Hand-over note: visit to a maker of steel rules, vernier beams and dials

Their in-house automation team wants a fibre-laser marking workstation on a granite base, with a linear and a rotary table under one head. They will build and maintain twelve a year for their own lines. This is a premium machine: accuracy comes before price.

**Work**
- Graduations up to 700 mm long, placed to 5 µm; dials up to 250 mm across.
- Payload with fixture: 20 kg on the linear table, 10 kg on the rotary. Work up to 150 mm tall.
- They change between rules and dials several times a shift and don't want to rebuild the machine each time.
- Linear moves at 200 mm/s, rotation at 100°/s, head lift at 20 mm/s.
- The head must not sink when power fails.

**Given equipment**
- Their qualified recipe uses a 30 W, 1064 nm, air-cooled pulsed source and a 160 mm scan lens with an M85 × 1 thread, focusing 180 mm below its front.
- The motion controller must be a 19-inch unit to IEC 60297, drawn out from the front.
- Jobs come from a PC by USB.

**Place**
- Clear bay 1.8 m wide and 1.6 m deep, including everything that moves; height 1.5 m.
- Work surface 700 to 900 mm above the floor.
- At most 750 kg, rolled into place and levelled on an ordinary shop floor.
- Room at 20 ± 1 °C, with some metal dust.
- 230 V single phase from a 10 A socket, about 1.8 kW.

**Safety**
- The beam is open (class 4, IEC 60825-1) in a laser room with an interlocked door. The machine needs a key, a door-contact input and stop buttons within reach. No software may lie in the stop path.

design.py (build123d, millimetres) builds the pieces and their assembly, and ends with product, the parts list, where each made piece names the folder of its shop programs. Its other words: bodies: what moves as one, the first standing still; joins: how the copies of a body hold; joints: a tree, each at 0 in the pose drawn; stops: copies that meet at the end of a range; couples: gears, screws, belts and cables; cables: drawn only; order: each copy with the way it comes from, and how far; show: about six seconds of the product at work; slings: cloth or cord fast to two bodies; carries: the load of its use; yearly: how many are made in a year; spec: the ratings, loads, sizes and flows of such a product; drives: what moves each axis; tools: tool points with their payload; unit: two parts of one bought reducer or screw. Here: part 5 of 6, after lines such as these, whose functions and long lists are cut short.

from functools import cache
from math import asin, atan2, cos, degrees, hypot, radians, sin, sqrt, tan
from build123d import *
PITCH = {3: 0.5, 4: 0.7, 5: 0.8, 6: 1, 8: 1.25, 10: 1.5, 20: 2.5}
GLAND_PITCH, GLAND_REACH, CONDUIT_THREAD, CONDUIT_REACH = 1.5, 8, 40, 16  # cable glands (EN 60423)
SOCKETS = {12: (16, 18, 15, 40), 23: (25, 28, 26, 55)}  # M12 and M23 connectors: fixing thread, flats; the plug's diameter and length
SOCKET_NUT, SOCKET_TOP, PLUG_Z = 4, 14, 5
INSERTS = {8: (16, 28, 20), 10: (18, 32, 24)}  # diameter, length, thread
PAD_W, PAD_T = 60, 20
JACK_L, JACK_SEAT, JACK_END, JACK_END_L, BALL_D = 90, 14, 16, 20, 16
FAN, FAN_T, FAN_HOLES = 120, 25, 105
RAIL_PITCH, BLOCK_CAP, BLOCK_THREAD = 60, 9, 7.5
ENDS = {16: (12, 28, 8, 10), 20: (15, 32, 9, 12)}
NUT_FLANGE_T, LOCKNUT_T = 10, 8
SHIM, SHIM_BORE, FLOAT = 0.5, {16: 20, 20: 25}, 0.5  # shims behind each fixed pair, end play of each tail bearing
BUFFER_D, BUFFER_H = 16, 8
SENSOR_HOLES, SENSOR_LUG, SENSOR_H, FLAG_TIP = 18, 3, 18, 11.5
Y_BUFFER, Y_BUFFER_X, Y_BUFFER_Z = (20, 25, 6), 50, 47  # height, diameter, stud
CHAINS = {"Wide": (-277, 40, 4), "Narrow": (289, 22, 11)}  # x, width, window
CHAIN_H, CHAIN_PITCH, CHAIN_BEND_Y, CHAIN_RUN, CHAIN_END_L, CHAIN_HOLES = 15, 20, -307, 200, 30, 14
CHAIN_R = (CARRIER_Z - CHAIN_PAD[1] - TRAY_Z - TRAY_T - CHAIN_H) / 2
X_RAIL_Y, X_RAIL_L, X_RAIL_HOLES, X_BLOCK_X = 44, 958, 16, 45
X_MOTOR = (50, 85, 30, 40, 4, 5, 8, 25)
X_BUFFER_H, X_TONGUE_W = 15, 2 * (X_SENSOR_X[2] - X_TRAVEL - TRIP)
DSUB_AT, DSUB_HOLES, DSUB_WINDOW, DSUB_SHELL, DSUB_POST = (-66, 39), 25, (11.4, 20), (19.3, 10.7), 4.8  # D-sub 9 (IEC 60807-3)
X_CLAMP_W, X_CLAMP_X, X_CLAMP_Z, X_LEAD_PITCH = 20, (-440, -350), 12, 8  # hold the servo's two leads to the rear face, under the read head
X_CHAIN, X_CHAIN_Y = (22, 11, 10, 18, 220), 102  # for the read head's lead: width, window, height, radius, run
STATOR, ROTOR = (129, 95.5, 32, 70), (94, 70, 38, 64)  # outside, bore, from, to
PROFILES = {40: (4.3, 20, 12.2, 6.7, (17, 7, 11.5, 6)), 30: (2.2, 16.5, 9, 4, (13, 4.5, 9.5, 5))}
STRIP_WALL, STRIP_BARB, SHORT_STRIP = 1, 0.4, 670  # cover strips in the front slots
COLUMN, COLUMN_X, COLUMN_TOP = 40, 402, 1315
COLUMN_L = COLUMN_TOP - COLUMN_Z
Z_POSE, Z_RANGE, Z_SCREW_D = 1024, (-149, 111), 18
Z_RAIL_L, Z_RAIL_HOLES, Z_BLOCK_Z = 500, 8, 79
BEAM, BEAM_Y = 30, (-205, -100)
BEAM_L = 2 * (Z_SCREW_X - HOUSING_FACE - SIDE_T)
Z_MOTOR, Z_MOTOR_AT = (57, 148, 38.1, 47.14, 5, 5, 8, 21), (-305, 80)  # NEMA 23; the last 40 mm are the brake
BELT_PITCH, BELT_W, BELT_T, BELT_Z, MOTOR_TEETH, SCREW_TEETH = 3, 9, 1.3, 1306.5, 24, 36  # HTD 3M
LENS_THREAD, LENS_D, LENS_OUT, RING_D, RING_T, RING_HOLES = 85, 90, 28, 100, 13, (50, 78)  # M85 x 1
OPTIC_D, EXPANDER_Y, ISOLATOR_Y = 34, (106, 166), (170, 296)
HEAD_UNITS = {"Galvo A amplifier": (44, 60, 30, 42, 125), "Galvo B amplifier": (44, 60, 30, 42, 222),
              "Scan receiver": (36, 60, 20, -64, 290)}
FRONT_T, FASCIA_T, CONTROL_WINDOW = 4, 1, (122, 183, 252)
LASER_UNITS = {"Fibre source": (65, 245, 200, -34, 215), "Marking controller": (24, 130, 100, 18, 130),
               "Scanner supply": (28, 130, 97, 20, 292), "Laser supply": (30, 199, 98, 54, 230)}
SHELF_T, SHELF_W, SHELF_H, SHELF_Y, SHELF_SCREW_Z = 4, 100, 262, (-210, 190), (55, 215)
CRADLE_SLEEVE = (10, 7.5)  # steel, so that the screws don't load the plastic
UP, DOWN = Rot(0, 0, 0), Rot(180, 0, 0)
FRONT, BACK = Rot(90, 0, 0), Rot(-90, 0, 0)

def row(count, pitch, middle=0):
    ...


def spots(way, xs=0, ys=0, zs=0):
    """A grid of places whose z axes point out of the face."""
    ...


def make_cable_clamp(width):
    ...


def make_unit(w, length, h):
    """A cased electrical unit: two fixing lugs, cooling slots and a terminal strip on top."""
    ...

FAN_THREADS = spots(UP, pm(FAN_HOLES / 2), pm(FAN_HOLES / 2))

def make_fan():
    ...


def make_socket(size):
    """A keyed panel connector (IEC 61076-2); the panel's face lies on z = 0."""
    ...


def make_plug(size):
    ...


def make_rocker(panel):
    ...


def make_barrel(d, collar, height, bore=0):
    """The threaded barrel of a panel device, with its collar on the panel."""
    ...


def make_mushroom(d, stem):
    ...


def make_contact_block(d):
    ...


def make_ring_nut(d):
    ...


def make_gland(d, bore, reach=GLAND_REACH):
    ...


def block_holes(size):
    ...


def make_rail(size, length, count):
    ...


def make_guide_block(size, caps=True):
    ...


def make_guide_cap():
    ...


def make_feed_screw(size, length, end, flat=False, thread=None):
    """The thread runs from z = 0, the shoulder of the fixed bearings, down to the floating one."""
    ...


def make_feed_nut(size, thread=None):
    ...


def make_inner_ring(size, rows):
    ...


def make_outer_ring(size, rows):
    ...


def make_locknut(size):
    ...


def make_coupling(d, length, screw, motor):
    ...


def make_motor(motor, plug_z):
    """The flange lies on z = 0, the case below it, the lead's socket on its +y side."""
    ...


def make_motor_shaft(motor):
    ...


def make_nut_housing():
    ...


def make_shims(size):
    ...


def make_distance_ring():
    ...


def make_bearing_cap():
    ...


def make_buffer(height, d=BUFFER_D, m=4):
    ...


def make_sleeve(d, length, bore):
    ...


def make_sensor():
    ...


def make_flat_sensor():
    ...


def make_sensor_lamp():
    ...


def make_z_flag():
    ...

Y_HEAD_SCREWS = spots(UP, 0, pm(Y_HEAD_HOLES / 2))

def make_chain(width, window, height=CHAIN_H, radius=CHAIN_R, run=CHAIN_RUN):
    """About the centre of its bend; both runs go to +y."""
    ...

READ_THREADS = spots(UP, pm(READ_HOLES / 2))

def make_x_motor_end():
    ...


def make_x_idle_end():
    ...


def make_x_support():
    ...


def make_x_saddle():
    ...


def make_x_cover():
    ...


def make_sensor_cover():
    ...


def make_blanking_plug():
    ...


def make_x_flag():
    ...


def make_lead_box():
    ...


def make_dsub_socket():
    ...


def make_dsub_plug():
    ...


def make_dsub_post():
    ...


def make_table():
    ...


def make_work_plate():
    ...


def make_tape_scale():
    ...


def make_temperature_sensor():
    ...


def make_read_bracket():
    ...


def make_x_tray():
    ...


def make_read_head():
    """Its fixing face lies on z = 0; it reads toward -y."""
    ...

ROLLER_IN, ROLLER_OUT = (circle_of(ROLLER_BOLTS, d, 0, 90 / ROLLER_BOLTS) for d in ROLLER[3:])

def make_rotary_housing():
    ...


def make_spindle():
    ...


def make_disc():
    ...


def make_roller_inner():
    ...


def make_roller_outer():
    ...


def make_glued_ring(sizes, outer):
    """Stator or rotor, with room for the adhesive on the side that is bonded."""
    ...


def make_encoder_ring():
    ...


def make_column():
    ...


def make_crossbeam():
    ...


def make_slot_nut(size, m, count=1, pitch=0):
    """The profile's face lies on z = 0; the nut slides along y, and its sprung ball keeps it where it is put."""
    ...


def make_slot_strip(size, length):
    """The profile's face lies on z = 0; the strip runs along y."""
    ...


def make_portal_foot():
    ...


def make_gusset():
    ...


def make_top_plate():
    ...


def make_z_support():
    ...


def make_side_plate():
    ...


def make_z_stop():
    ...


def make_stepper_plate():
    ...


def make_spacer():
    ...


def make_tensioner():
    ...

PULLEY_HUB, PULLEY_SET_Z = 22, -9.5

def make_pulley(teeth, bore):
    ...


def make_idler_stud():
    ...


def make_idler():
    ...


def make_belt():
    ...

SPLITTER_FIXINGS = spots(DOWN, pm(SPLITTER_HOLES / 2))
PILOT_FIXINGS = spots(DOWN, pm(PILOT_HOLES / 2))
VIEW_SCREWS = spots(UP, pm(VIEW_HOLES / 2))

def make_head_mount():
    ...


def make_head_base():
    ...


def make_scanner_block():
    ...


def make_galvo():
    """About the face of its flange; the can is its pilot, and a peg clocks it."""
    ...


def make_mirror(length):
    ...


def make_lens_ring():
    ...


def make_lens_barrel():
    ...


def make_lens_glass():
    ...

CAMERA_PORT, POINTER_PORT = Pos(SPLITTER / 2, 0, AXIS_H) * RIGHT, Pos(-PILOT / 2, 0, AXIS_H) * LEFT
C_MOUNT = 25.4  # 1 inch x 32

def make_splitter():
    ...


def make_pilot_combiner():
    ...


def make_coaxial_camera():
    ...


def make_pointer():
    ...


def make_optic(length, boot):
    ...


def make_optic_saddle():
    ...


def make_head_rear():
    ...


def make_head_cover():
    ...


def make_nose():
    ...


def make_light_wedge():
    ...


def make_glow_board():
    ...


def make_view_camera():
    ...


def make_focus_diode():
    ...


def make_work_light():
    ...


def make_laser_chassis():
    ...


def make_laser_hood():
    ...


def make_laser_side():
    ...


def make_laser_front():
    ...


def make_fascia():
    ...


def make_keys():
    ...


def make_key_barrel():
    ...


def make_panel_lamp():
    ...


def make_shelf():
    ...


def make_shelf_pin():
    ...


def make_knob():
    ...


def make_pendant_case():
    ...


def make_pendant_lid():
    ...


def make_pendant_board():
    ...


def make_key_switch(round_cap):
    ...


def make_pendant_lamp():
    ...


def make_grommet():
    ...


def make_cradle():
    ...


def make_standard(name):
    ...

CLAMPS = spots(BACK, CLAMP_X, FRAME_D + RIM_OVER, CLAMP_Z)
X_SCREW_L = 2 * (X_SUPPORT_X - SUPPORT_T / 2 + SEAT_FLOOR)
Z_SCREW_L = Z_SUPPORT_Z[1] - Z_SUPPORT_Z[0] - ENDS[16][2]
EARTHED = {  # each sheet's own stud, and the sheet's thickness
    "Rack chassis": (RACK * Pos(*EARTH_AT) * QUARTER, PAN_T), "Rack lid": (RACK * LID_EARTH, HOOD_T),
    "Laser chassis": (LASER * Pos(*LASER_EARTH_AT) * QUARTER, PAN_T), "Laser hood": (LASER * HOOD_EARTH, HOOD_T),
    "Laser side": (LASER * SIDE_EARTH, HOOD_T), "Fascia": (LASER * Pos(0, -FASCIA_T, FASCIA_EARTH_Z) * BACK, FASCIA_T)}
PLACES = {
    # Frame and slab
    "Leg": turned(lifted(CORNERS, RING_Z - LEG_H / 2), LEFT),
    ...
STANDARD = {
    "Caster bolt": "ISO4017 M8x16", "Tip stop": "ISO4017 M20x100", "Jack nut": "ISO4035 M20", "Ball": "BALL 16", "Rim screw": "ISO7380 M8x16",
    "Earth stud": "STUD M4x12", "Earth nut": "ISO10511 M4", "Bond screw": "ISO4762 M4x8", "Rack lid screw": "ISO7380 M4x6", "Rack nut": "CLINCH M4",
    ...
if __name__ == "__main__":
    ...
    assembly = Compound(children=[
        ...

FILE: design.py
        *[place * make_standard(STANDARD["X body screw"]) for place in PLACES["X body screw"]],  # X body screw
        *[place * make_rail(15, X_RAIL_L, X_RAIL_HOLES) for place in PLACES["X rail"]],  # X rail
        *[place * make_standard(STANDARD["X rail screw"]) for place in PLACES["X rail screw"]],  # X rail screw
        *[place * make_x_support() for place in PLACES["X support"]],  # X support
        *[place * make_standard(STANDARD["X support screw"]) for place in PLACES["X support screw"]],  # X support screw
        *[place * make_outer_ring(16, 1) for place in PLACES["X tail bearing"]],  # X tail bearing
        *[place * make_outer_ring(16, 2) for place in PLACES["X fixed bearing"]],  # X fixed bearing
        *[place * make_shims(16) for place in PLACES["X shims"]],  # X shims
        *[place * make_distance_ring() for place in PLACES["Distance ring"]],  # Distance ring
        *[place * make_bearing_cap() for place in PLACES["Bearing cap"]],  # Bearing cap
        *[place * make_standard(STANDARD["X cap screw"]) for place in PLACES["X cap screw"]],  # X cap screw
        *[place * make_x_motor_end() for place in PLACES["X motor end"]],  # X motor end
        *[place * make_x_idle_end() for place in PLACES["X idle end"]],  # X idle end
        *[place * make_standard(STANDARD["X end screw"]) for place in PLACES["X end screw"]],  # X end screw
        *[place * make_buffer(X_BUFFER_H) for place in PLACES["X buffer"]],  # X buffer
        *[place * make_motor(X_MOTOR, -65) for place in PLACES["X motor"]],  # X motor
        *[place * make_standard(STANDARD["X motor screw"]) for place in PLACES["X motor screw"]],  # X motor screw
        *[place * make_sensor() for place in PLACES["X sensor"]],  # X sensor
        *[place * make_sensor_lamp() for place in PLACES["X sensor lamp"]],  # X sensor lamp
        *[place * make_standard(STANDARD["X sensor screw"]) for place in PLACES["X sensor screw"]],  # X sensor screw
        *[place * make_x_cover() for place in PLACES["X cover"]],  # X cover
        *[place * make_standard(STANDARD["X cover screw"]) for place in PLACES["X cover screw"]],  # X cover screw
        *[place * make_sensor_cover() for place in PLACES["Sensor cover"]],  # Sensor cover
        *[place * make_standard(STANDARD["Sensor cover screw"]) for place in PLACES["Sensor cover screw"]],  # Sensor cover screw
        *[place * make_blanking_plug() for place in PLACES["Blanking plug"]],  # Blanking plug
        *[place * make_lead_box() for place in PLACES["Lead box"]],  # Lead box
        *[place * make_standard(STANDARD["Lead box screw"]) for place in PLACES["Lead box screw"]],  # Lead box screw
        *[place * make_dsub_socket() for place in PLACES["Sensor socket"]],  # Sensor socket
        *[place * make_dsub_post() for place in PLACES["Plug post"]],  # Plug post
        *[place * make_dsub_plug() for place in PLACES["Sensor plug"]],  # Sensor plug
        *[place * make_standard(STANDARD["Plug screw"]) for place in PLACES["Plug screw"]],  # Plug screw
        *[place * make_read_bracket() for place in PLACES["Read bracket"]],  # Read bracket
        *[place * make_standard(STANDARD["Bracket screw"]) for place in PLACES["Bracket screw"]],  # Bracket screw
        *[place * make_read_head() for place in PLACES["X read head"]],  # X read head
        *[place * make_standard(STANDARD["X head screw"]) for place in PLACES["X head screw"]],  # X head screw
        *[place * make_x_tray() for place in PLACES["X tray"]],  # X tray
        *[place * make_standard(STANDARD["X tray screw"]) for place in PLACES["X tray screw"]],  # X tray screw
        *[place * make_chain(*X_CHAIN) for place in PLACES["X chain"]],  # X chain
        *[place * make_standard(STANDARD["X fixed end screw"]) for place in PLACES["X fixed end screw"]],  # X fixed end screw
        *[place * make_standard(STANDARD["X fixed end nut"]) for place in PLACES["X fixed end nut"]],  # X fixed end nut
        *[place * make_standard(STANDARD["X moving end screw"]) for place in PLACES["X moving end screw"]],  # X moving end screw
        *[place * make_standard(STANDARD["X moving end nut"]) for place in PLACES["X moving end nut"]],  # X moving end nut
        *[place * make_feed_screw(16, X_SCREW_L, 37) for place in PLACES["X ball screw"]],  # X ball screw
        *[place * make_inner_ring(16, 1) for place in PLACES["X tail race"]],  # X tail race
        *[place * make_inner_ring(16, 2) for place in PLACES["X fixed race"]],  # X fixed race
        *[place * make_locknut(16) for place in PLACES["X locknut"]],  # X locknut
        *[place * make_coupling(25, 25, ENDS[16][3], X_MOTOR[6]) for place in PLACES["X coupling"]],  # X coupling
        *[place * make_motor_shaft(X_MOTOR) for place in PLACES["X motor shaft"]],  # X motor shaft
        *[place * make_guide_block(15) for place in PLACES["X guide block"]],  # X guide block
        *[place * make_x_saddle() for place in PLACES["X saddle"]],  # X saddle
        *[place * make_standard(STANDARD["X block screw"]) for place in PLACES["X block screw"]],  # X block screw
        *[place * make_nut_housing() for place in PLACES["Nut housing"]],  # Nut housing
        *[place * make_standard(STANDARD["X housing screw"]) for place in PLACES["X housing screw"]],  # X housing screw
        *[place * make_feed_nut(16) for place in PLACES["X ball nut"]],  # X ball nut
        *[place * make_standard(STANDARD["X nut screw"]) for place in PLACES["X nut screw"]],  # X nut screw
        *[place * make_x_flag() for place in PLACES["X flag"]],  # X flag
        *[place * make_standard(STANDARD["X flag screw"]) for place in PLACES["X flag screw"]],  # X flag screw
        *[place * make_table() for place in PLACES["Table"]],  # Table
        *[place * make_standard(STANDARD["Table dowel"]) for place in PLACES["Table dowel"]],  # Table dowel
        *[place * make_standard(STANDARD["Table screw"]) for place in PLACES["Table screw"]],  # Table screw
        *[place * make_work_plate() for place in PLACES["Work plate"]],  # Work plate
        *[place * make_standard(STANDARD["Work plate screw"]) for place in PLACES["Work plate screw"]],  # Work plate screw
        *[place * make_tape_scale() for place in PLACES["Tape scale"]],  # Tape scale
        *[place * make_temperature_sensor() for place in PLACES["Temperature sensor"]],  # Temperature sensor
        *[place * make_cable_clamp(X_CLAMP_W) for place in PLACES["X lead clamp"]],  # X lead clamp
        *[place * make_rotary_housing() for place in PLACES["Rotary housing"]],  # Rotary housing
        *[place * make_standard(STANDARD["Rotary foot screw"]) for place in PLACES["Rotary foot screw"]],  # Rotary foot screw
        *[place * make_standard(STANDARD["Rotary dowel"]) for place in PLACES["Rotary dowel"]],  # Rotary dowel
        *[place * make_glued_ring(STATOR, True) for place in PLACES["Stator"]],  # Stator
        *[place * make_roller_outer() for place in PLACES["Roller bearing"]],  # Roller bearing
        *[place * make_standard(STANDARD["Roller screw"]) for place in PLACES["Roller screw"]],  # Roller screw
        *[place * make_read_head() for place in PLACES["C read head"]],  # C read head
        *[place * make_standard(STANDARD["C head screw"]) for place in PLACES["C head screw"]],  # C head screw
        *[place * make_spindle() for place in PLACES["Spindle"]],  # Spindle
        *[place * make_roller_inner() for place in PLACES["Roller race"]],  # Roller race
        *[place * make_standard(STANDARD["Spindle screw"]) for place in PLACES["Spindle screw"]],  # Spindle screw
        *[place * make_glued_ring(ROTOR, False) for place in PLACES["Rotor"]],  # Rotor
        *[place * make_encoder_ring() for place in PLACES["Encoder ring"]],  # Encoder ring
        *[place * make_standard(STANDARD["Encoder ring screw"]) for place in PLACES["Encoder ring screw"]],  # Encoder ring screw
        *[place * make_disc() for place in PLACES["Disc"]],  # Disc
        *[place * make_standard(STANDARD["Disc dowel"]) for place in PLACES["Disc dowel"]],  # Disc dowel
        *[place * make_standard(STANDARD["Disc screw"]) for place in PLACES["Disc screw"]],  # Disc screw
        *[place * make_portal_foot() for place in PLACES["Portal foot"]],  # Portal foot
        *[place * make_standard(STANDARD["Portal foot screw"]) for place in PLACES["Portal foot screw"]],  # Portal foot screw
        *[place * make_column() for place in PLACES["Column"]],  # Column
        *[place * make_standard(STANDARD["Column screw"]) for place in PLACES["Column screw"]],  # Column screw
        *[place * make_slot_strip(COLUMN, COLUMN_L - 1) for place in PLACES["Column strip"]],  # Column strip
        *[place * make_slot_strip(COLUMN, SHORT_STRIP) for place in PLACES["Short strip"]],  # Short strip
        *[place * make_gusset() for place in PLACES["Gusset"]],  # Gusset
        *[place * make_standard(STANDARD["Gusset screw"]) for place in PLACES["Gusset screw"]],  # Gusset screw
        *[place * make_slot_nut(COLUMN, 6) for place in PLACES["Gusset nut"]],  # Gusset nut
        *[place * make_top_plate() for place in PLACES["Top plate"]],  # Top plate
        *[place * make_standard(STANDARD["Top plate screw"]) for place in PLACES["Top plate screw"]],  # Top plate screw
        *[place * make_rail(15, Z_RAIL_L, Z_RAIL_HOLES) for place in PLACES["Z rail"]],  # Z rail
        *[place * make_slot_nut(COLUMN, 4, Z_RAIL_HOLES, RAIL_PITCH) for place in PLACES["Z rail strip"]],  # Z rail strip
        *[place * make_standard(STANDARD["Z rail screw"]) for place in PLACES["Z rail screw"]],  # Z rail screw
        *[place * make_z_support() for place in PLACES["Z support"]],  # Z support
        *[place * make_standard(STANDARD["Z support screw"]) for place in PLACES["Z support screw"]],  # Z support screw
        *[place * make_slot_nut(COLUMN, 6) for place in PLACES["Z support nut"]],  # Z support nut
        *[place * make_buffer(BUFFER_H) for place in PLACES["Z buffer"]],  # Z buffer
        *[place * make_outer_ring(16, 1) for place in PLACES["Z tail bearing"]],  # Z tail bearing
        *[place * make_outer_ring(16, 2) for place in PLACES["Z fixed bearing"]],  # Z fixed bearing
        *[place * make_shims(16) for place in PLACES["Z shims"]],  # Z shims
        *[place * make_standard(STANDARD["Z cap screw"]) for place in PLACES["Z cap screw"]],  # Z cap screw
        *[place * make_motor(Z_MOTOR, -20) for place in PLACES["Z motor"]],  # Z motor
        *[place * make_stepper_plate() for place in PLACES["Stepper plate"]],  # Stepper plate
        *[place * make_spacer() for place in PLACES["Spacer"]],  # Spacer
        *[place * make_standard(STANDARD["Z motor screw"]) for place in PLACES["Z motor screw"]],  # Z motor screw
        *[place * make_tensioner() for place in PLACES["Tensioner"]],  # Tensioner
        *[place * make_standard(STANDARD["Tensioner screw"]) for place in PLACES["Tensioner screw"]],  # Tensioner screw
        *[place * make_idler_stud() for place in PLACES["Idler stud"]],  # Idler stud
        *[place * make_belt() for place in PLACES["Belt"]],  # Belt
        *[place * make_flat_sensor() for place in PLACES["Z sensor"]],  # Z sensor
        *[place * make_standard(STANDARD["Z sensor screw"]) for place in PLACES["Z sensor screw"]],  # Z sensor screw
        *[place * make_slot_nut(COLUMN, 3, 2, SENSOR_HOLES) for place in PLACES["Z sensor nut"]],  # Z sensor nut
        *[place * make_feed_screw(16, Z_SCREW_L, 46, True, Z_SCREW_D) for place in PLACES["Z lead screw"]],  # Z lead screw
        *[place * make_inner_ring(16, 1) for place in PLACES["Z tail race"]],  # Z tail race
        *[place * make_inner_ring(16, 2) for place in PLACES["Z fixed race"]],  # Z fixed race
        *[place * make_locknut(16) for place in PLACES["Z locknut"]],  # Z locknut
        *[place * make_pulley(SCREW_TEETH, ENDS[16][3]) for place in PLACES["Screw pulley"]],  # Screw pulley
        *[place * make_standard(STANDARD["Pulley set screw"]) for place in PLACES["Pulley set screw"]],  # Pulley set screw
        *[place * make_idler() for place in PLACES["Idler"]],  # Idler
        *[place * make_motor_shaft(Z_MOTOR) for place in PLACES["Z motor shaft"]],  # Z motor shaft
        *[place * make_pulley(MOTOR_TEETH, Z_MOTOR[6]) for place in PLACES["Motor pulley"]],  # Motor pulley
        *[place * make_standard(STANDARD["Motor set screw"]) for place in PLACES["Motor set screw"]],  # Motor set screw
        *[place * make_guide_block(15, False) for place in PLACES["Z guide block"]],  # Z guide block
        *[place * make_guide_cap() for place in PLACES["Z lower cap"]],  # Z lower cap
        *[place * make_guide_cap() for place in PLACES["Z upper cap"]],  # Z upper cap
        *[place * make_side_plate() for place in PLACES["Side plate"]],  # Side plate
        *[place * make_z_stop() for place in PLACES["Z stop"]],  # Z stop
        *[place * make_standard(STANDARD["Z stop screw"]) for place in PLACES["Z stop screw"]],  # Z stop screw
        *[place * make_standard(STANDARD["Z block screw"]) for place in PLACES["Z block screw"]],  # Z block screw
        *[place * make_standard(STANDARD["Z housing screw"]) for place in PLACES["Z housing screw"]],  # Z housing screw
        *[place * make_feed_nut(16, Z_SCREW_D) for place in PLACES["Z lead nut"]],  # Z lead nut
        *[place * make_standard(STANDARD["Z nut screw"]) for place in PLACES["Z nut screw"]],  # Z nut screw
        *[place * make_z_flag() for place in PLACES["Z flag"]],  # Z flag
        *[place * make_standard(STANDARD["Z flag screw"]) for place in PLACES["Z flag screw"]],  # Z flag screw
        *[place * make_crossbeam() for place in PLACES["Crossbeam"]],  # Crossbeam
        *[place * make_slot_strip(BEAM, BEAM_L - 1) for place in PLACES["Beam strip"]],  # Beam strip
        *[place * make_standard(STANDARD["Crossbeam screw"]) for place in PLACES["Crossbeam screw"]],  # Crossbeam screw
        *[place * make_head_mount() for place in PLACES["Head mount"]],  # Head mount
        *[place * make_standard(STANDARD["Head mount screw"]) for place in PLACES["Head mount screw"]],  # Head mount screw
        *[place * make_slot_nut(BEAM, 6) for place in PLACES["Head mount nut"]],  # Head mount nut
        *[place * make_head_base() for place in PLACES["Head base"]],  # Head base
        *[place * make_standard(STANDARD["Head base screw"]) for place in PLACES["Head base screw"]],  # Head base screw
        *[place * make_lens_ring() for place in PLACES["Lens ring"]],  # Lens ring
        *[place * make_standard(STANDARD["Lens ring screw"]) for place in PLACES["Lens ring screw"]],  # Lens ring screw
        *[place * make_lens_barrel() for place in PLACES["Lens barrel"]],  # Lens barrel
        *[place * make_lens_glass() for place in PLACES["Lens glass"]],  # Lens glass
        *[place * make_scanner_block() for place in PLACES["Scanner block"]],  # Scanner block
        *[place * make_standard(STANDARD["Optics screw"]) for place in PLACES["Optics screw"]],  # Optics screw
        *[place * make_galvo() for place in PLACES["Galvo"]],  # Galvo
        *[place * make_standard(STANDARD["Galvo screw"]) for place in PLACES["Galvo screw"]],  # Galvo screw
        *[place * make_splitter() for place in PLACES["Beam splitter"]],  # Beam splitter
        *[place * make_coaxial_camera() for place in PLACES["Coaxial camera"]],  # Coaxial camera
        *[place * make_pilot_combiner() for place in PLACES["Pilot combiner"]],  # Pilot combiner
        *[place * make_pointer() for place in PLACES["Pointer"]],  # Pointer
        *[place * make_optic_saddle() for place in PLACES["Optic saddle"]],  # Optic saddle
        *[place * make_standard(STANDARD["Saddle set screw"]) for place in PLACES["Saddle set screw"]],  # Saddle set screw
        *[place * make_optic(EXPANDER_Y[1] - EXPANDER_Y[0], 0) for place in PLACES["Beam expander"]],  # Beam expander
        *[place * make_optic(ISOLATOR_Y[1] - ISOLATOR_Y[0], 20) for place in PLACES["Isolator"]],  # Isolator
        *[place * make_unit(*HEAD_UNITS["Galvo A amplifier"][:3]) for place in PLACES["Galvo amplifier"]],  # Galvo amplifier
        *[place * make_unit(*HEAD_UNITS["Scan receiver"][:3]) for place in PLACES["Scan receiver"]],  # Scan receiver
        *[place * make_standard(STANDARD["Head unit screw"]) for place in PLACES["Head unit screw"]],  # Head unit screw
        *[place * make_head_rear() for place in PLACES["Head rear"]],  # Head rear
        *[place * make_gland(CONDUIT_THREAD, 16.2, CONDUIT_REACH) for place in PLACES["Head gland"]],  # Head gland
        *[place * make_ring_nut(CONDUIT_THREAD) for place in PLACES["Head gland nut"]],  # Head gland nut
        *[place * make_head_cover() for place in PLACES["Head cover"]],  # Head cover
        *[place * make_standard(STANDARD["Head cover screw"]) for place in PLACES["Head cover screw"]],  # Head cover screw
        *[place * make_nose() for place in PLACES["Nose"]],  # Nose
        *[place * make_standard(STANDARD["Nose screw"]) for place in PLACES["Nose screw"]],  # Nose screw
        *[place * make_light_wedge() for place in PLACES["Light wedge"]],  # Light wedge
        *[place * make_glow_board() for place in PLACES["Glow board"]],  # Glow board
        *[place * make_standard(STANDARD["Glow board screw"]) for place in PLACES["Glow board screw"]],  # Glow board screw
        *[place * make_view_camera() for place in PLACES["View camera"]],  # View camera
        *[place * make_standard(STANDARD["View camera screw"]) for place in PLACES["View camera screw"]],  # View camera screw
        *[place * make_focus_diode() for place in PLACES["Focus diode"]],  # Focus diode
        *[place * make_work_light() for place in PLACES["Work light"]],  # Work light
        *[place * make_mirror(14) for place in PLACES["Mirror A"]],  # Mirror A
        *[place * make_mirror(24) for place in PLACES["Mirror B"]],  # Mirror B
        *[place * make_shelf() for place in PLACES["Shelf"]],  # Shelf
        *[place * make_standard(STANDARD["Shelf screw"]) for place in PLACES["Shelf screw"]],  # Shelf screw
        *[place * make_slot_nut(COLUMN, 6) for place in PLACES["Shelf nut"]],  # Shelf nut
        *[place * make_shelf_pin() for place in PLACES["Shelf pin"]],  # Shelf pin
        *[place * make_knob() for place in PLACES["Knob"]],  # Knob
        *[place * make_standard(STANDARD["Knob nut"]) for place in PLACES["Knob nut"]],  # Knob nut
        *[place * make_standard(STANDARD["Laser foot"]) for place in PLACES["Laser foot"]],  # Laser foot
        *[place * make_laser_chassis() for place in PLACES["Laser chassis"]],  # Laser chassis
        *[place * make_laser_hood() for place in PLACES["Laser hood"]],  # Laser hood
        *[place * make_laser_side() for place in PLACES["Laser side"]],  # Laser side
        *[place * make_standard(STANDARD["Hood screw"]) for place in PLACES["Hood screw"]],  # Hood screw
        *[place * make_standard(STANDARD["Hood nut"]) for place in PLACES["Hood nut"]],  # Hood nut
        *[place * make_laser_front() for place in PLACES["Laser front"]],  # Laser front
        *[place * make_fascia() for place in PLACES["Fascia"]],  # Fascia
        *[place * make_standard(STANDARD["Front stud"]) for place in PLACES["Front stud"]],  # Front stud
        *[place * make_standard(STANDARD["Front nut"]) for place in PLACES["Front nut"]],  # Front nut
        *[place * make_barrel(16, 20, 6) for place in PLACES["Laser stop collar"]],  # Laser stop collar
        *[place * make_mushroom(26, 14) for place in PLACES["Laser stop button"]],  # Laser stop button
        *[place * make_key_barrel() for place in PLACES["Key barrel"]],  # Key barrel
        *[place * make_keys() for place in PLACES["Keys"]],  # Keys
        *[place * make_contact_block(16) for place in PLACES["Laser contacts"]],  # Laser contacts
        *[place * make_rocker(FASCIA_T) for place in PLACES["Laser switch"]],  # Laser switch
        *[place * make_panel_lamp() for place in PLACES["Laser lamp"]],  # Laser lamp
        *[place * make_unit(*LASER_UNITS["Fibre source"][:3]) for place in PLACES["Fibre source"]],  # Fibre source
        *[place * make_unit(*LASER_UNITS["Marking controller"][:3]) for place in PLACES["Marking controller"]],  # Marking controller
        *[place * make_unit(*LASER_UNITS["Scanner supply"][:3]) for place in PLACES["Scanner supply"]],  # Scanner supply
        *[place * make_unit(*LASER_UNITS["Laser supply"][:3]) for place in PLACES["Laser supply"]],  # Laser supply
        *[place * make_standard(STANDARD["Laser unit stud"]) for place in PLACES["Laser unit stud"]],  # Laser unit stud
        *[place * make_standard(STANDARD["Laser unit nut"]) for place in PLACES["Laser unit nut"]],  # Laser unit nut
        *[place * make_fan() for place in PLACES["Laser fan"]],  # Laser fan
        *[place * make_standard(STANDARD["Laser fan screw"]) for place in PLACES["Laser fan screw"]],  # Laser fan screw
        *[place * make_gland(CONDUIT_THREAD, 16.2, CONDUIT_REACH) for place in PLACES["Conduit gland"]],  # Conduit gland
        *[place * make_ring_nut(CONDUIT_THREAD) for place in PLACES["Conduit nut"]],  # Conduit nut
        *[place * make_barrel(22, 28, 3, 12) for place in PLACES["USB socket"]],  # USB socket
        *[place * make_ring_nut(22) for place in PLACES["USB nut"]],  # USB nut
        *[place * make_socket(12) for place in PLACES["Interlock socket"]],  # Interlock socket
        *[place * make_plug(12) for place in PLACES["Interlock plug"]],  # Interlock plug
        *[place * make_ring_nut(SOCKETS[12][0]) for place in PLACES["Signal socket nut"]],  # Signal socket nut
        *[place * make_ring_nut(SOCKETS[23][0]) for place in PLACES["Power socket nut"]],  # Power socket nut
        *[place * make_cradle() for place in PLACES["Cradle"]],  # Cradle
        *[place * make_sleeve(*CRADLE_SLEEVE, 6.4) for place in PLACES["Cradle sleeve"]],  # Cradle sleeve
        *[place * make_standard(STANDARD["Cradle washer"]) for place in PLACES["Cradle washer"]],  # Cradle washer
        *[place * make_standard(STANDARD["Cradle screw"]) for place in PLACES["Cradle screw"]],  # Cradle screw
        *[place * make_slot_nut(COLUMN, 6) for place in PLACES["Cradle nut"]],  # Cradle nut
        *[place * make_pendant_case() for place in PLACES["Pendant case"]],  # Pendant case
        *[place * make_pendant_lid() for place in PLACES["Pendant lid"]],  # Pendant lid
        *[place * make_standard(STANDARD["Pendant screw"]) for place in PLACES["Pendant screw"]],  # Pendant screw
        *[place * make_pendant_board() for place in PLACES["Pendant board"]],  # Pendant board
        *[place * make_key_switch(False) for place in PLACES["Jog key"]],  # Jog key
        *[place * make_key_switch(True) for place in PLACES["Start button"]],  # Start button
        *[place * make_key_switch(True) for place in PLACES["Halt button"]],  # Halt button
        *[place * make_pendant_lamp() for place in PLACES["Pendant lamp"]],  # Pendant lamp
        *[place * make_grommet() for place in PLACES["Grommet"]],  # Grommet
    ])

STEEL, SHEET, ALLOY, STAINLESS = "mild steel S235", "steel DC01", "alloy steel 42CrMo4", "stainless steel 304"
ALU, ALU_SHEET, PROFILE = "aluminium 6061-T6", "aluminium 5052-H32", "aluminium 6063-T6"
POWDER, SATIN, BLACK, BRIGHT = "#121214 paint", "#26282c paint", "#121214 anodised", "aluminium"
PLASTIC, RED = "black plastic", "#d81e32 plastic"
ABOVE, BELOW, AHEAD, BEHIND, WEST, EAST = [0, 0, 1], [0, 0, -1], [0, -1, 0], [0, 1, 0], [-1, 0, 0], [1, 0, 0]


def xyz(place, x=0, y=0, z=0):
    return [round(v, 3) for v in (place * Pos(x, y, z)).position]


def axis_of(place):
    return [round(a - b, 3) + 0.0 for a, b in zip(xyz(place, z=1), xyz(place))]


def holes(places, d, depth, pitch=None, male=False):
    return [{"male": male, "d": d, "pitch": pitch or PITCH[d], "from": xyz(p), "to": xyz(p, z=-depth)} for p in places]


def stud(d, length, pitch=None, top=0):
    return holes([Pos(0, 0, top)], d, length, pitch, male=True)


def made(material, finish, **more):
    return {"material": material, "finish": finish, **more}


def bought(name, material, finish, grams, threads=(), **more):
    return {"bought": name, "material": material, "finish": finish, "grams": grams, **({"threads": threads} if threads else {}), **more}


def slot_nut(size, m, count=1, pitch=0):
    threads = holes(spots(UP, 0, row(count, pitch), -PROFILES[size][0] / 2), m, size / 6)
    name = f"slot nut M{m} with sprung ball for {size} mm profile" + (f", {count} threads at {pitch}" if count > 1 else "")
    return bought(name, "steel", "zinc steel", round(0.5 * ((count - 1) * pitch + 16)), threads)


def rubber_buffer(height, d=BUFFER_D, m=4):
    return bought(f"polyurethane buffer {d} x {height} with stud M{m}", "rubber", "black rubber", round(d * d * height / 1000 + m / 2), stud(m, 1.25 * m))


def panel_socket(kind, size, grams):
    threads = stud(SOCKETS[size][0], GLAND_REACH, GLAND_PITCH) + stud(size, SOCKET_TOP - SOCKET_NUT, 1, top=SOCKET_TOP)
    return bought(f"panel socket {kind}", "brass", "nickel", grams, threads)


def cable_plug(kind, size, grams):
    return bought(f"cable plug {kind}", "PA6", PLASTIC, grams, holes([DOWN], size, SOCKET_TOP - PLUG_Z + 0.5, 1))


def cable_chain(grams, width, height=CHAIN_H, radius=CHAIN_R):
    return bought(f"cable chain {height} x {width}, R{radius:g}, end brackets with nut traps", "PA6", PLASTIC, grams, flexible=True)


def slot_strip(size, length):
    return bought(f"cover strip for the slot of {size} mm profile, {length:g} long", "PVC", PLASTIC, round(length / 45), flexible=True)


def shims(size):
    return bought(f"shim rings {SHIM_BORE[size]} x {ENDS[size][1]}, packed to nip the outer rings", "steel", "steel", 1)


def each(*names):
    return [f"{name}-{k + 1}" for name in names for k in range(len(PLACES[name]))]


def some(name, *numbers):
    return [f"{name}-{k}" for k in numbers]


def place_of(copy):
    name, number = copy.rsplit("-", 1)
    return PLACES[name][int(number) - 1]


CASTER = "levelling caster, 103 mm high, 500 kg"
BIG_STOP, SMALL_STOP = "emergency stop head 40 mm, twist to release", "emergency stop head 26 mm, twist to release"
KEY_NAME, FAN_NAME = "key switch head 16 mm, off, on and sprung reset, with two keys", "fan 120 x 25, 24 V 4 W"
Y_ENCODER = "sealed optical linear encoder, 0.5 um, 5 V"
Y_PAIR, SMALL_PAIR = "angular contact bearings 7002, matched pair", "angular contact bearings 7001, matched pair"
Y_SERVO_NAME = "servo motor 48 V 400 W, 1.27 N m, 3000 rpm, with encoder"
X_SERVO_NAME = "servo motor 48 V 100 W, 0.32 N m, 3000 rpm, with encoder"
STEPPER_NAME = "stepper motor NEMA 23, 2.8 N m, 4.2 A, with spring-applied brake 1 N m, 24 V 0.4 A"
TORQUE_MOTOR = "frameless torque motor 129 mm, 48 V, 6 N m, 18 N m peak"
Y_SET, X_SET = "ground ball screw 20 x 5 with preloaded nut", "ground ball screw 16 x 5 with preloaded nut"
Z_SET = "trapezoidal lead screw Tr18 x 4 with bronze nut"  # root 13.5, over the 12 mm journals
SMALL_BLOCK, CROSSED_ROLLER = "ball runner size 15, preloaded, with end caps", "crossed roller bearing RU124X, preloaded, sealed"
IDLER_NAME, LENS = "stud idler roller 22 mm on ball bearings, M6", "F-theta lens 160 mm, 1064 nm, M85 x 1"
GALVO = "flanged galvanometer motor with position detector and 10 mm mirror, +-15 V"
EARTH_LUG = bought("ring terminal M4, 2.5 mm2", "copper", "tin", 1)
GUIDE_CAP = bought(SMALL_BLOCK, "PA6", "#1f5c4a plastic", 5)
SENSOR = bought("slotted photo sensor with keyed plug, 24 V 15 mA", "PBT-GF30", PLASTIC, 3)
SENSOR_LED = bought(SENSOR["bought"], "PC", "#ff3020 plastic", 0.1)
READER = bought("optical encoder read head, 0.1 um, 5 V", "aluminium", "#8d9094 paint", 15, holes(READ_THREADS, 3, 7))
LOCKNUT = bought("self-locking bearing nut M12 x 1", "steel", "blackened steel", 13, holes([Pos(0, 0, LOCKNUT_T)], 12, LOCKNUT_T, 1))
JOURNAL_THREAD = stud(12, LOCKNUT_T + 1, 1, top=2 * ENDS[16][2] + LOCKNUT_T + 1)
PULLEY_THREAD = holes(spots(FRONT, 0, -PULLEY_HUB / 2, PULLEY_SET_Z), 4, 6)
# Source, fibre and isolator are one unit; the isolator goes through the two holes before the split glands close round the conduit
CONDUIT_GLAND = bought("split cable gland M40 x 1.5", "PA6", PLASTIC, 35, stud(CONDUIT_THREAD, CONDUIT_REACH, GLAND_PITCH))
CONDUIT_NUT = bought("gland nut M40 x 1.5", "PA6", PLASTIC, 5, holes([UP], CONDUIT_THREAD, 5, GLAND_PITCH))

PIECES = {
    # Frame and slab
    "Leg": made(STEEL, POWDER),
    "Side post": made(STEEL, POWDER),
    "Lower side rail": made(STEEL, POWDER),
    "Lower cross rail": made(STEEL, POWDER),
    "Top side rail": made(STEEL, POWDER),
    "Top cross rail": made(STEEL, POWDER),
    "Bearer": made(STEEL, POWDER),
    "Runner": made(STEEL, POWDER),
    "Lead tray": made(SHEET, POWDER),
    "Foot plate": made(STEEL, POWDER),
    "Jack pad": made(STEEL, POWDER, threads=holes([UP], 20, PAD_T)),
    "Rim post": made(STEEL, POWDER),
    "Rack post": made(STEEL, POWDER),
    "Caster body": bought(CASTER, "aluminium", "#e4e0cf paint", 1000),
    "Caster pad": bought(CASTER, "rubber", "black rubber", 290),
    "Caster dial": bought(CASTER, "PA6", RED, 40),
    "Caster wheel": bought(CASTER, "PA6", PLASTIC, 110),
    "Jack post": made(ALLOY, "blackened steel", threads=stud(20, JACK_L - JACK_END_L - 4, top=-2)),
    "Vee block": made("tool steel O1", "blackened steel"),
    "Slab": bought("lapped granite surface plate 1200 x 850 x 100, DIN 876 grade 0", "granite", "#9aa3ab stone", 275000),
    "Stage insert": bought("bonded insert for granite M8", "stainless steel", "stainless steel", 36, holes([UP], 8, INSERTS[8][2])),
    "Portal insert": bought("bonded insert for granite M10", "stainless steel", "stainless steel", 50, holes([UP], 10, INSERTS[10][2])),
    "Rim": made(STEEL, POWDER),
    "Cable clamp": bought("self-adhesive flat cable clamp 52 mm", "PA6", PLASTIC, 6),
    "Column clamp": bought("self-adhesive flat cable clamp 38 mm", "PA6", PLASTIC, 5),
    # Earthing
    "Earth lug": EARTH_LUG,
    "Bond lug": EARTH_LUG,
    # Controller
    "Rack panel": made(ALU, POWDER),
    "Rack chassis": made(SHEET, POWDER),
    "Rack lid": made(SHEET, POWDER),
    "Handle": bought("case handle, 122 mm centres", "PA6", PLASTIC, 75),
    "Switch plate": made(STAINLESS, "stainless steel"),
    "Mains switch": bought("rocker switch with thermal circuit breaker, two poles, 250 V 10 A", "PA6", PLASTIC, 28),
    "Stop collar": bought(BIG_STOP, "PA6", "#d8c62c plastic", 18, stud(22, 14, 1)),
    "Stop button": bought(BIG_STOP, "PA6", RED, 14),
    "Stop contacts": bought("contact block 22 mm, 2 NC, with ring nut", "PA6", PLASTIC, 30, holes([UP], 22, 15, 1)),
    "48 V supply": bought("power supply 230 V to 48 V 32 A 1500 W, 64 A for 5 s", "aluminium", "aluminium", 2600),
    "24 V supply": bought("power supply 230 V to 24 V 6.5 A 150 W", "aluminium", "aluminium", 480),
    "Servo drive": bought("servo drive 48 V 12 A, 30 A peak, two encoder inputs, Pt1000 input, quick stop, safe torque off", "aluminium", "dark grey paint", 550),
    "Stepper drive": bought("stepper drive 48 V 5.6 A, safe torque off, brake output 24 V 1 A", "aluminium", "dark grey paint", 300),
    "Motion controller": bought("motion controller, four axes, Pt1000 input, USB, 24 V 10 W", "aluminium", "dark grey paint", 450),
    "Safety relay": bought("safety relay, two channels, monitored reset, instant and delayed contacts, 24 V 4 W", "PA6", "#d8c62c plastic", 380),
    "Contactor": bought("contactor 25 A with mirror contact, coil 24 V 3 W", "PA6", "light grey plastic", 350),
    "Mains terminals": bought("terminal blocks L and N, 4 mm2, 250 V 32 A", "PA6", "light grey plastic", 80),
    "Fuse block": bought("fuse terminals with slow fuses, 48 V: 16, 10, 6, 6 and 6 A, 24 V: 3 x 2 A", "PA6", "light grey plastic", 160),
    "Brake chopper": bought("brake chopper 54 V with 100 W resistor", "aluminium", "aluminium", 300),
    "Earth block": bought("protective earth bar, eight ways, 4 mm2", "brass", "#7fae2e plastic", 110),
    "Interface board": made("FR4", "green plastic"),
    "Rack fan": bought(FAN_NAME, "PBT-GF30", PLASTIC, 160, holes(FAN_THREADS, 4, FAN_T)),
    "Mains inlet": bought("mains inlet IEC C14 with filter and fuse, 250 V 10 A", "PA6", PLASTIC, 70),
    "Socket plate": made(ALU, BRIGHT),
    "Signal socket": panel_socket("M12, keyed, up to 17 poles", 12, 14),
    "Signal plug": cable_plug("M12, keyed, up to 17 poles", 12, 16),
    "Motor socket": panel_socket("M12 power, keyed, 63 V 16 A", 12, 16),
    "Motor plug": cable_plug("M12 power, keyed, 63 V 16 A", 12, 22),
    "Servo socket": panel_socket("M23 power, keyed, 8 poles, female, 630 V 30 A", 23, 55),
    "Servo plug": cable_plug("M23 power, keyed, 8 poles, male, 630 V 30 A", 23, 90),
    "Feed socket": panel_socket("M23 power, keyed, 6 poles, female, 630 V 30 A", 23, 55),
    "Feed plug": cable_plug("M23 power, keyed, 6 poles, male, 630 V 30 A", 23, 90),
    "Power socket": panel_socket("M23 power, keyed, 6 poles, male, 630 V 30 A", 23, 55),
    "Power plug": cable_plug("M23 power, keyed, 6 poles, female, 630 V 30 A", 23, 90),
    # Y stage
    "Y sole": made(ALU, BLACK),
    "Y bed": made(ALU, BLACK),
    "Y beam": made(ALU, BLACK),
    "Y rib": made(ALU, BLACK),
    "Y rail": bought("profile rail size 20 x 910", "steel", "steel", 2010),
    "Y front plate": made(ALU, BLACK),
    "Y rear plate": made(ALU, BLACK),
    "Y stop": made(ALU, BLACK),
    "Y buffer": rubber_buffer(*Y_BUFFER),
    "Y cover": made(ALU_SHEET, BLACK),
    "Tray": made(SHEET, POWDER),
    "Y scale": bought(Y_ENCODER, "aluminium", "#8d9094 paint", 780),
    "Scale spacer": bought("ground spacer 4.3 x 10 x 4.5", "steel", "steel", 2),
    "Y tail block": made(ALU, BLACK),
    "Y tail bearing": {"bought": "BEARING 6002"},
    "Y fixed bearing": bought(Y_PAIR, "steel", "steel", 44),
    "Y shims": shims(20),
    "Y motor mount": made(ALU, BLACK),
    "Y motor": bought(Y_SERVO_NAME, "aluminium", "black paint", 1430),
    "Y sensor": SENSOR,
    "Y sensor lamp": SENSOR_LED,
    "Wide chain": cable_chain(175, CHAINS["Wide"][1]),
    "Narrow chain": cable_chain(95, CHAINS["Narrow"][1]),
    "Y ball screw": bought(Y_SET, "steel", "steel", 2250, stud(15, LOCKNUT_T + 1, 1, top=2 * ENDS[20][2] + LOCKNUT_T + 1)),
    "Y tail race": {"bought": "BEARING 6002"},
    "Y fixed race": bought(Y_PAIR, "steel", "steel", 20),
    "Y locknut": bought("self-locking bearing nut M15 x 1", "steel", "blackened steel", 16, holes([Pos(0, 0, LOCKNUT_T)], 15, LOCKNUT_T, 1)),
    "Y coupling": bought("clamp disc coupling 32 x 35, bores 12 and 14", "aluminium", "aluminium", 60),
    "Y motor shaft": bought(Y_SERVO_NAME, "steel", "steel", 70),
    "Y guide block": bought("guide block size 20, preloaded, with wipers", "steel", "steel", 300, holes(block_holes(20), 5, BLOCK_THREAD)),
    "Y saddle": made(ALU, BLACK),
    "Y nut housing": made(ALU, BLACK),
    "Y ball nut": bought(Y_SET, "steel", "steel", 330),
    "Y flag": made(STAINLESS, "stainless steel"),
    "Carrier": made(ALU, BRIGHT),
    "Y read head": bought(Y_ENCODER, "aluminium", "#8d9094 paint", 80, holes(Y_HEAD_SCREWS, 4, 7)),
    "Chain pad": made(ALU, BLACK),
    # X module
    "Riser": made(ALU, BLACK),
    "X body": made(PROFILE, BLACK),

    "X rail": bought("profile rail size 15 x 958", "steel", "steel", 1200),
    "X support": made(ALU, BLACK),
    "X tail bearing": {"bought": "BEARING 6001"},
    "X fixed bearing": bought(SMALL_PAIR, "steel", "steel", 30),
    "X shims": shims(16),
    "Distance ring": made(ALU, BLACK),
    "Bearing cap": made(STAINLESS, "stainless steel"),
    "X motor end": made(ALU, BLACK),
    "X idle end": made(ALU, BLACK),
    "X buffer": rubber_buffer(X_BUFFER_H),
    "X motor": bought(X_SERVO_NAME, "aluminium", "black paint", 700),
    "X sensor": SENSOR,
    "X sensor lamp": SENSOR_LED,
    "X cover": made(ALU_SHEET, BLACK),
    "Sensor cover": made(ALU_SHEET, BLACK),
    "Blanking plug": bought("blanking grommet for a 10 mm hole", "rubber", "black rubber", 1),
    "Lead box": made(ALU, BLACK),
    "Sensor socket": bought("D-sub socket, 9 pins", "steel", "zinc steel", 7),
    "Plug post": bought("D-sub screw lock M3", "steel", "nickel", 1, stud(3, 6) + holes([Pos(0, 0, DSUB_POST)], 3, DSUB_POST - 0.3)),
    "Sensor plug": bought("D-sub plug, 9 pins, with hood", "ABS", "#6d7688 plastic", 22),
    "Read bracket": made(ALU, BLACK),
    "X read head": READER,
    "X tray": made(ALU_SHEET, BLACK),
    "X chain": cable_chain(70, X_CHAIN[0], *X_CHAIN[2:4]),
    "X ball screw": bought(X_SET, "steel", "steel", 1350, JOURNAL_THREAD),
    "X tail race": {"bought": "BEARING 6001"},
    "X fixed race": bought(SMALL_PAIR, "steel", "steel", 14),
    "X locknut": LOCKNUT,
    "X coupling": bought("clamp disc coupling 25 x 25, bores 10 and 8", "aluminium", "aluminium", 28),
    "X motor shaft": bought(X_SERVO_NAME, "steel", "steel", 22),
    "X guide block": bought("guide block size 15, heavy preload, with wipers", "steel", "steel", 150, holes(block_holes(15), 4, BLOCK_THREAD)),
    "X saddle": made(ALU, BLACK),
    "Nut housing": made(ALU, BLACK),
    "X ball nut": bought(X_SET, "steel", "steel", 180),
    "X flag": made(STAINLESS, "stainless steel"),
    "Table": made(ALU, BRIGHT),
    "Work plate": made(ALU, BRIGHT),
    "X lead clamp": bought("self-adhesive flat cable clamp 20 mm", "PA6", PLASTIC, 3),
    "Tape scale": bought("self-adhesive optical tape scale, 20 um pitch", "stainless steel", "stainless steel", 25),
    "Temperature sensor": bought("self-adhesive temperature sensor Pt1000", "aluminium", "aluminium", 2),
    # Rotary table
    "Rotary housing": made(ALU, BLACK),
    "Stator": bought(TORQUE_MOTOR, "steel", "dark grey paint", 1450),
    "Roller bearing": bought(CROSSED_ROLLER, "steel", "steel", 1500),
    "C read head": READER,
    "Spindle": made("steel C45", "blackened steel"),
    "Roller race": bought(CROSSED_ROLLER, "steel", "steel", 1110, holes(ROLLER_IN, 5, 10)),
    "Rotor": bought(TORQUE_MOTOR, "steel", "steel", 600),
    "Encoder ring": bought("optical encoder ring 75 mm with index mark, taper mounted", "stainless steel", "stainless steel", 140),
    "Disc": made(ALU, BLACK),
    # Portal
    "Portal foot": made(ALU, BLACK),
    "Column": made(PROFILE, BRIGHT),
    "Column strip": slot_strip(COLUMN, COLUMN_L - 1),
    "Short strip": slot_strip(COLUMN, SHORT_STRIP),
    "Gusset": made(ALU, BLACK),
    "Gusset nut": slot_nut(COLUMN, 6),
    "Top plate": made(ALU, BLACK),
    "Z rail": bought("profile rail size 15 x 500", "steel", "steel", 625),
    "Z rail strip": slot_nut(COLUMN, 4, Z_RAIL_HOLES, RAIL_PITCH),
    "Z support": made(ALU, BLACK),
    "Z support nut": slot_nut(COLUMN, 6),
    "Z buffer": rubber_buffer(BUFFER_H),
    "Z tail bearing": {"bought": "BEARING 6001"},
    "Z fixed bearing": bought(SMALL_PAIR, "steel", "steel", 30),
    "Z shims": shims(16),
    "Z motor": bought(STEPPER_NAME, "steel", "black paint", 1850),
    "Stepper plate": made(ALU, BLACK),
    "Spacer": made(ALU, BLACK),
    "Tensioner": made(ALU, BLACK),
    "Idler stud": bought(IDLER_NAME, "steel", "steel", 7, stud(6, 6)),
    "Belt": bought("endless toothed belt HTD 1692-3M, 9 mm wide", "rubber", "black rubber", 36),
    "Z sensor": bought("flat inductive sensor with keyed plug, 4 mm range, 24 V 15 mA", "PBT-GF30", PLASTIC, 4),
    "Z sensor nut": slot_nut(COLUMN, 3, 2, SENSOR_HOLES),
    "Z lead screw": bought(Z_SET, "steel", "steel", 900, JOURNAL_THREAD),
    "Z tail race": {"bought": "BEARING 6001"},
    "Z fixed race": bought(SMALL_PAIR, "steel", "steel", 14),
    "Z locknut": LOCKNUT,
    "Screw pulley": bought("timing pulley HTD 3M, 36 teeth, bore 10", "aluminium", BLACK, 32, PULLEY_THREAD),
    "Idler": bought(IDLER_NAME, "steel", "blackened steel", 28),
    "Z motor shaft": bought(STEPPER_NAME, "steel", "steel", 20),
    "Motor pulley": bought("timing pulley HTD 3M, 24 teeth, bore 8", "aluminium", BLACK, 18, PULLEY_THREAD),
    "Z guide block": bought(SMALL_BLOCK, "steel", "dark grey paint", 140, holes(block_holes(15), 4, BLOCK_THREAD)),
    "Z lower cap": GUIDE_CAP,
    "Z upper cap": GUIDE_CAP,
    "Side plate": made(ALU, BLACK),
    "Z stop": made(ALU, BLACK),
    "Z lead nut": bought(Z_SET, "bronze", "phosphor bronze", 200),
    "Z flag": made(STAINLESS, "stainless steel"),
    "Crossbeam": made(PROFILE, BRIGHT),
    "Beam strip": slot_strip(BEAM, BEAM_L - 1),
    # Marking head
    "Head mount": made(ALU, BLACK),
    "Head mount nut": slot_nut(BEAM, 6),
    "Head base": made(ALU, BLACK),
    "Lens ring": made(ALU, BLACK),
    "Lens barrel": bought(LENS, "aluminium", BLACK, 160, stud(LENS_THREAD, 11, 1, top=11)),
    "Lens glass": bought(LENS, "glass", "clear", 290),
    "Scanner block": made(ALU, BLACK),
    "Galvo": bought(GALVO, "steel", "stainless steel", 110),
    "Beam splitter": bought("mounted dichroic mirror, passes 1064 and 650 nm, reflects 450 to 600 nm", "aluminium", BLACK, 170,
                            holes(SPLITTER_FIXINGS, 4, 10) + holes([CAMERA_PORT], C_MOUNT, 6, 0.8)),
    "Pilot combiner": bought("mounted dichroic mirror, passes 1064 nm, reflects 650 nm", "aluminium", BLACK, 60,
                             holes(PILOT_FIXINGS, 4, 10) + holes([POINTER_PORT], 10, 6.5, 1)),
    "Coaxial camera": bought("camera 5 MP with lens tube, 5 V 2 W", "aluminium", BLACK, 120, stud(C_MOUNT, 4, 0.8)),
    "Pointer": bought("red pilot laser module 5 V 0.2 W", "brass", "brass", 25, stud(10, 5, 1)),
    "Optic saddle": made(ALU, BLACK),
    "Beam expander": bought("beam expander 1064 nm", "aluminium", BLACK, 110),
    "Isolator": bought("output isolator of the fibre source", "aluminium", "aluminium", 380),
    "Galvo amplifier": bought("galvanometer servo amplifier +-15 V 2.5 A", "aluminium", "aluminium", 90),
    "Scan receiver": bought("XY2-100 receiver and USB hub with 5 V and 12 V outputs, 3 W", "aluminium", "aluminium", 60),
    "Head rear": made(ALU, BLACK),
    "Head gland": CONDUIT_GLAND,
    "Head gland nut": CONDUIT_NUT,
    "Head cover": made(ALU_SHEET, SATIN),
    "Nose": made("PA12", SATIN),
    "Light wedge": made("acrylic", "#1f8bff plastic"),
    "Glow board": made("FR4", PLASTIC),
    "View camera": bought("board camera in a case, 5 V 1 W", "aluminium", BLACK, 25, holes(VIEW_SCREWS, 3, 9)),
    "Focus diode": bought("focusing diode in a ball mount, 5 V 0.2 W", "aluminium", "#3a3a3e paint", 22, holes([Pos(0, 0, 0)], 10, 10, 1, male=True)),
    "Work light": bought("self-adhesive LED module 12 V 1 W", "PC", "white plastic", 2),
    "Mirror A": bought(GALVO, "glass", "chrome", 6),
    "Mirror B": bought(GALVO, "glass", "chrome", 7),
    # Laser unit and pendant
    "Shelf": made(STEEL, POWDER),
    "Shelf nut": slot_nut(COLUMN, 6),
    "Shelf pin": bought("locating pin 8 x 18 with stud M5", "steel", "zinc steel", 8, stud(5, SHELF_T)),
    "Knob": bought("star knob with stud M6 x 10", "PA6", PLASTIC, 16, stud(6, 10)),
    "Laser chassis": made(SHEET, POWDER),
    "Laser hood": made(SHEET, POWDER),
    "Laser side": made(SHEET, POWDER),
    "Laser front": made(ALU_SHEET, POWDER),
    "Fascia": made(SHEET, POWDER),
    "Laser stop collar": bought(SMALL_STOP, "PA6", PLASTIC, 6, stud(16, 14, 1)),
    "Laser stop button": bought(SMALL_STOP, "PA6", RED, 6),
    "Key barrel": bought(KEY_NAME, "zinc", "chrome", 20, stud(16, 14, 1)),
    "Keys": bought(KEY_NAME, "brass", "chrome", 12),
    "Laser contacts": bought("contact block 16 mm, 2 NC and 1 NO, with ring nut", "PA6", PLASTIC, 14, holes([UP], 16, 15, 1)),
    "Laser switch": bought("rocker switch, two poles, 250 V 10 A", "PA6", PLASTIC, 14),
    "Laser lamp": bought("snap-in LED indicator 24 V 0.2 W", "PC", "#19a6d8 plastic", 1),
    "Fibre source": bought("pulsed fibre laser source 1064 nm, 30 W light, 24 V 8 A, air cooled, two-channel interlock", "aluminium", "aluminium", 4200),
    "Marking controller": bought("marking controller, XY2-100, USB hub, start and done lines, 24 V 5 W", "aluminium", "dark grey paint", 260),
    "Scanner supply": bought("power supply 230 V to +-15 V 6.5 A 200 W", "aluminium", "aluminium", 520),
    "Laser supply": bought("power supply 230 V to 24 V 14 A 350 W", "aluminium", "aluminium", 750),
    "Laser fan": bought(FAN_NAME, "PBT-GF30", PLASTIC, 160, holes(FAN_THREADS, 4, FAN_T)),
    "Conduit gland": CONDUIT_GLAND,
    "Conduit nut": CONDUIT_NUT,
    "USB socket": bought("panel socket USB type B, 22 mm", "PA6", PLASTIC, 15, stud(22, 14, 1)),
    "USB nut": bought("ring nut M22 x 1", "PA6", PLASTIC, 2, holes([UP], 22, 5, 1)),
    "Interlock socket": panel_socket("M12, keyed, for a door switch in two channels", 12, 14),
    "Interlock plug": cable_plug("M12, keyed, bridged until a door switch takes its place", 12, 16),
    "Signal socket nut": bought("gland nut M16 x 1.5", "brass", "nickel", 5, holes([UP], SOCKETS[12][0], 5, GLAND_PITCH)),
    "Power socket nut": bought("gland nut M25 x 1.5", "brass", "nickel", 12, holes([UP], SOCKETS[23][0], 5, GLAND_PITCH)),
    "Cradle": made("PA12", PLASTIC),
    "Cradle sleeve": bought("spacer sleeve 6.4 x 10 x 7.5", "steel", "zinc steel", 3),
    "Cradle nut": slot_nut(COLUMN, 6),
    "Pendant case": made("PA12", "#77767a paint"),
    "Pendant lid": made("PA12", PLASTIC),
    "Pendant board": made("FR4", "green plastic"),
    "Jog key": bought("tactile switch 6 x 6 with square cap", "PA6", "#aeb6c2 plastic", 1),
    "Start button": bought("tactile switch 6 x 6 with round black cap", "PA6", PLASTIC, 1),
    "Halt button": bought("tactile switch 6 x 6, normally closed, with round red cap", "PA6", RED, 1),
    "Pendant lamp": bought("blue LED 3 mm on a spacer", "PC", "#6f8cff plastic", 0.3),
    "Grommet": bought("strain relief grommet for a 5 mm lead", "rubber", "black rubber", 1),
}
PIECES.update({name: {"bought": size, **({"finish": "zinc steel"} if size.startswith(("ISO47", "ISO73")) else {})} for name, size in STANDARD.items()})
for piece_name, piece in PIECES.items():
    if "bought" not in piece:
        piece["folder"] = piece_name.lower().replace(" ", "_")

Z_TURNING = ("Z lead screw", "Z tail race", "Z fixed race", "Z locknut", "Screw pulley", "Pulley set screw")
BODIES = {
    "frame": [],
    "y screw": each("Y ball screw", "Y tail race", "Y fixed race", "Y locknut", "Y coupling", "Y motor shaft"),
    "y carriage": each(
        "Y guide block", "Y saddle", "Y block screw", "Y nut housing", "Y ball nut", "Y nut screw", "Y flag", "Y flag screw", "Carrier",
        "Carrier screw", "Y read head", "Y head screw", "Moving end screw", "Chain pad", "Riser", "Riser screw", "Riser dowel", "X body",
        "X body screw", "X rail", "X rail screw", "X support", "X support screw", "X tail bearing", "X fixed bearing", "X shims", "Distance ring",
        "X cap screw", "X motor end", "X idle end", "X end screw", "X buffer", "X motor", "X motor screw", "X sensor", "X sensor lamp",
        "X sensor screw", "X cover", "X cover screw", "Sensor cover", "Sensor cover screw", "Blanking plug", "Lead box", "Lead box screw",
        "Sensor socket", "Sensor plug", "Plug post", "Plug screw", "Tape scale", "X lead clamp", "X tray", "X tray screw", "X chain", "X fixed end screw",
        "X fixed end nut", "Moving end nut", "Saddle dowel", "Riser foot dowel", "Rotary dowel", "Rotary housing",
        "Rotary foot screw", "Stator", "Roller bearing", "Roller screw", "C read head", "C head screw"),
    "x screw": each("X ball screw", "X tail race", "X fixed race", "X locknut", "X coupling", "X motor shaft"),
    "x carriage": each(
        "X guide block", "X saddle", "X block screw", "X housing screw", "X ball nut", "X nut screw", "X flag", "X flag screw", "Table",
        "Table dowel", "Table screw", "Work plate", "Work plate screw", "Read bracket", "Bracket screw", "X read head", "X head screw",
        "X moving end screw", "X moving end nut"),
    "c table": each("Spindle", "Roller race", "Spindle screw", "Rotor", "Encoder ring", "Encoder ring screw", "Disc", "Disc dowel", "Disc screw"),
    "z rotor": each("Z motor shaft", "Motor pulley", "Motor set screw"),
    "z carriage": each(
        "Z guide block", "Z lower cap", "Z upper cap", "Side plate", "Z block screw", "Z housing screw", "Z lead nut", "Z nut screw", "Z flag",
        "Z flag screw", "Crossbeam", "Crossbeam screw", "Head mount", "Head mount screw", "Head mount nut", "Head base", "Head base screw",
        "Lens ring", "Lens ring screw", "Lens barrel", "Lens glass", "Scanner block", "Optics screw", "Galvo", "Galvo screw", "Beam splitter",
        "Coaxial camera", "Pointer", "Optic saddle", "Saddle set screw", "Beam expander", "Isolator", "Galvo amplifier", "Scan receiver",
        "Head unit screw", "Head rear", "Head gland", "Head gland nut", "Head cover", "Head cover screw", "Nose", "Nose screw", "Light wedge",
        "Glow board", "Glow board screw", "View camera", "View camera screw", "Focus diode", "Work light", "Pilot combiner", "Z stop",
        "Z stop screw", "Beam strip"),
    "mirror a": each("Mirror A"),
    "mirror b": each("Mirror B"),
    "left z screw": [f"{name}-1" for name in Z_TURNING],
    "right z screw": [f"{name}-2" for name in Z_TURNING],
    "tension idler": ["Idler-1"],
    "guide idler": ["Idler-2"],
}
C_CONNECTORS = {part: [each(f"{kind} {part}")[-1] for kind in ("Motor", "Signal")] for part in ("socket", "plug")}
BODIES["y carriage"] += some("Bearing cap", 1, 2) + some("Temperature sensor", 1) + C_CONNECTORS["socket"] + C_CONNECTORS["plug"]
BODIES["x carriage"] += some("Nut housing", 1) + some("Temperature sensor", 2)
BODIES["z carriage"] += some("Nut housing", 2, 3)


def joined(how, name, to, *numbers):
    """Each copy of a piece is joined to the copy of the other with the number given, or with its own."""
    copies = each(name)
    numbers = numbers or ([1] * len(copies) if len(PLACES[to]) == 1 else range(1, len(copies) + 1))
    return [[copy, f"{to}-{k}", how] for copy, k in zip(copies, numbers)]


# Screws of the stages, the Z drive and the optics go in with medium threadlocker, which is not listed; nor are the weld beads drawn
JOINS = [
    *joined("weld", "Leg", "Foot plate"), *joined("weld", "Leg", "Lower side rail", 1, 1, 2, 2),
    *joined("weld", "Leg", "Lower cross rail", 1, 3, 1, 3), *joined("weld", "Leg", "Top side rail", 1, 1, 2, 2),
    *joined("weld", "Lower side rail", "Lower cross rail", 2, 2), *joined("weld", "Side post", "Lower side rail"),
    *joined("weld", "Side post", "Top side rail"),
    *[join for name in ("Top cross rail", "Bearer") for k in (1, 2) for join in joined("weld", name, "Top side rail", k, k)],
    *joined("weld", "Jack pad", "Bearer", 1, 1, 2, 2, 2), *joined("weld", "Rim post", "Top side rail", 1, 1, 1, 2, 2, 2),
    *joined("weld", "Rack post", "Lower cross rail", 1, 1), *joined("weld", "Rack post", "Top cross rail", 1, 1),
    *joined("glue", "Vee block", "Slab"), *joined("glue", "Stage insert", "Slab"), *joined("glue", "Portal insert", "Slab"),
    *joined("rests", "Vee block", "Ball"), *joined("rests", "Ball", "Jack post"),
    *[join for name, rails in (("Runner", (1, 2)), ("Lead tray", (2, 3))) for k in rails for join in joined("weld", name, "Lower cross rail", k, k)],
    *[[copy, "Rim-1" if k < len(CLAMPS) else "Slab-1", "glue"] for k, copy in enumerate(each("Cable clamp"))],
    *joined("glue", "Column clamp", "Column", 2, 2, 2, 4, 4), *joined("snap", "Column strip", "Column", 1),
    *joined("snap", "Short strip", "Column", 3), *joined("snap", "Beam strip", "Crossbeam", 1, 1),
    *[[copy, f"{sheet}-1", "press"] for copy, sheet in zip(each("Earth stud"), EARTHED)],
    *[join for name in ("Handle nut", "Panel nut", "Rack nut", "Draw stop nut", "Standoff", "Rack unit stud") for join in joined("press", name, "Rack chassis")],
    *joined("snap", "Mains switch", "Switch plate"), *joined("snap", "Mains inlet", "Rack chassis"),
    *joined("press", "Y tail race", "Y ball screw"), *joined("press", "X tail race", "X ball screw"),
    *joined("press", "Z tail race", "Z lead screw"),
    *joined("clamp", "Y coupling", "Y ball screw"), *joined("clamp", "Y coupling", "Y motor shaft"),
    *joined("clamp", "X coupling", "X ball screw"), *joined("clamp", "X coupling", "X motor shaft"),
    *joined("press", "Riser dowel", "Riser"), *joined("press", "Table dowel", "X saddle"), *joined("press", "Disc dowel", "Spindle"),
    *joined("press", "Riser foot dowel", "Riser", 1, 1, 2, 2), *joined("press", "Saddle dowel", "Y saddle", 1, 1),
    *joined("press", "Rotary dowel", "Rotary housing"), *joined("press", "Y mount dowel", "Y motor mount"),
    *joined("snap", "Blanking plug", "Sensor cover"), *joined("glue", "Tape scale", "X body"), *joined("glue", "X lead clamp", "X body"),
    ["Temperature sensor-1", "X body-1", "glue"], ["Temperature sensor-2", "Work plate-1", "glue"],
    *joined("glue", "Stator", "Rotary housing"), *joined("glue", "Rotor", "Spindle"),
    *joined("glue", "Light wedge", "Nose"), *joined("glue", "Work light", "Head base"),
    *[join for name in ("Knob nut", "Hood nut", "Laser unit stud") for join in joined("press", name, "Laser chassis")],
    *joined("press", "Front stud", "Laser front"), *joined("glue", "Laser foot", "Laser chassis"),
    *joined("snap", "Laser switch", "Fascia"), *joined("snap", "Laser lamp", "Laser hood"),
    *[join for name in ("Jog key", "Start button", "Halt button", "Pendant lamp") for join in joined("solder", name, "Pendant board")],
    *joined("snap", "Grommet", "Pendant case"), *joined("rests", "Pendant case", "Cradle"),
]


def copies_of(what):
    return each(what) if isinstance(what, str) else list(what)
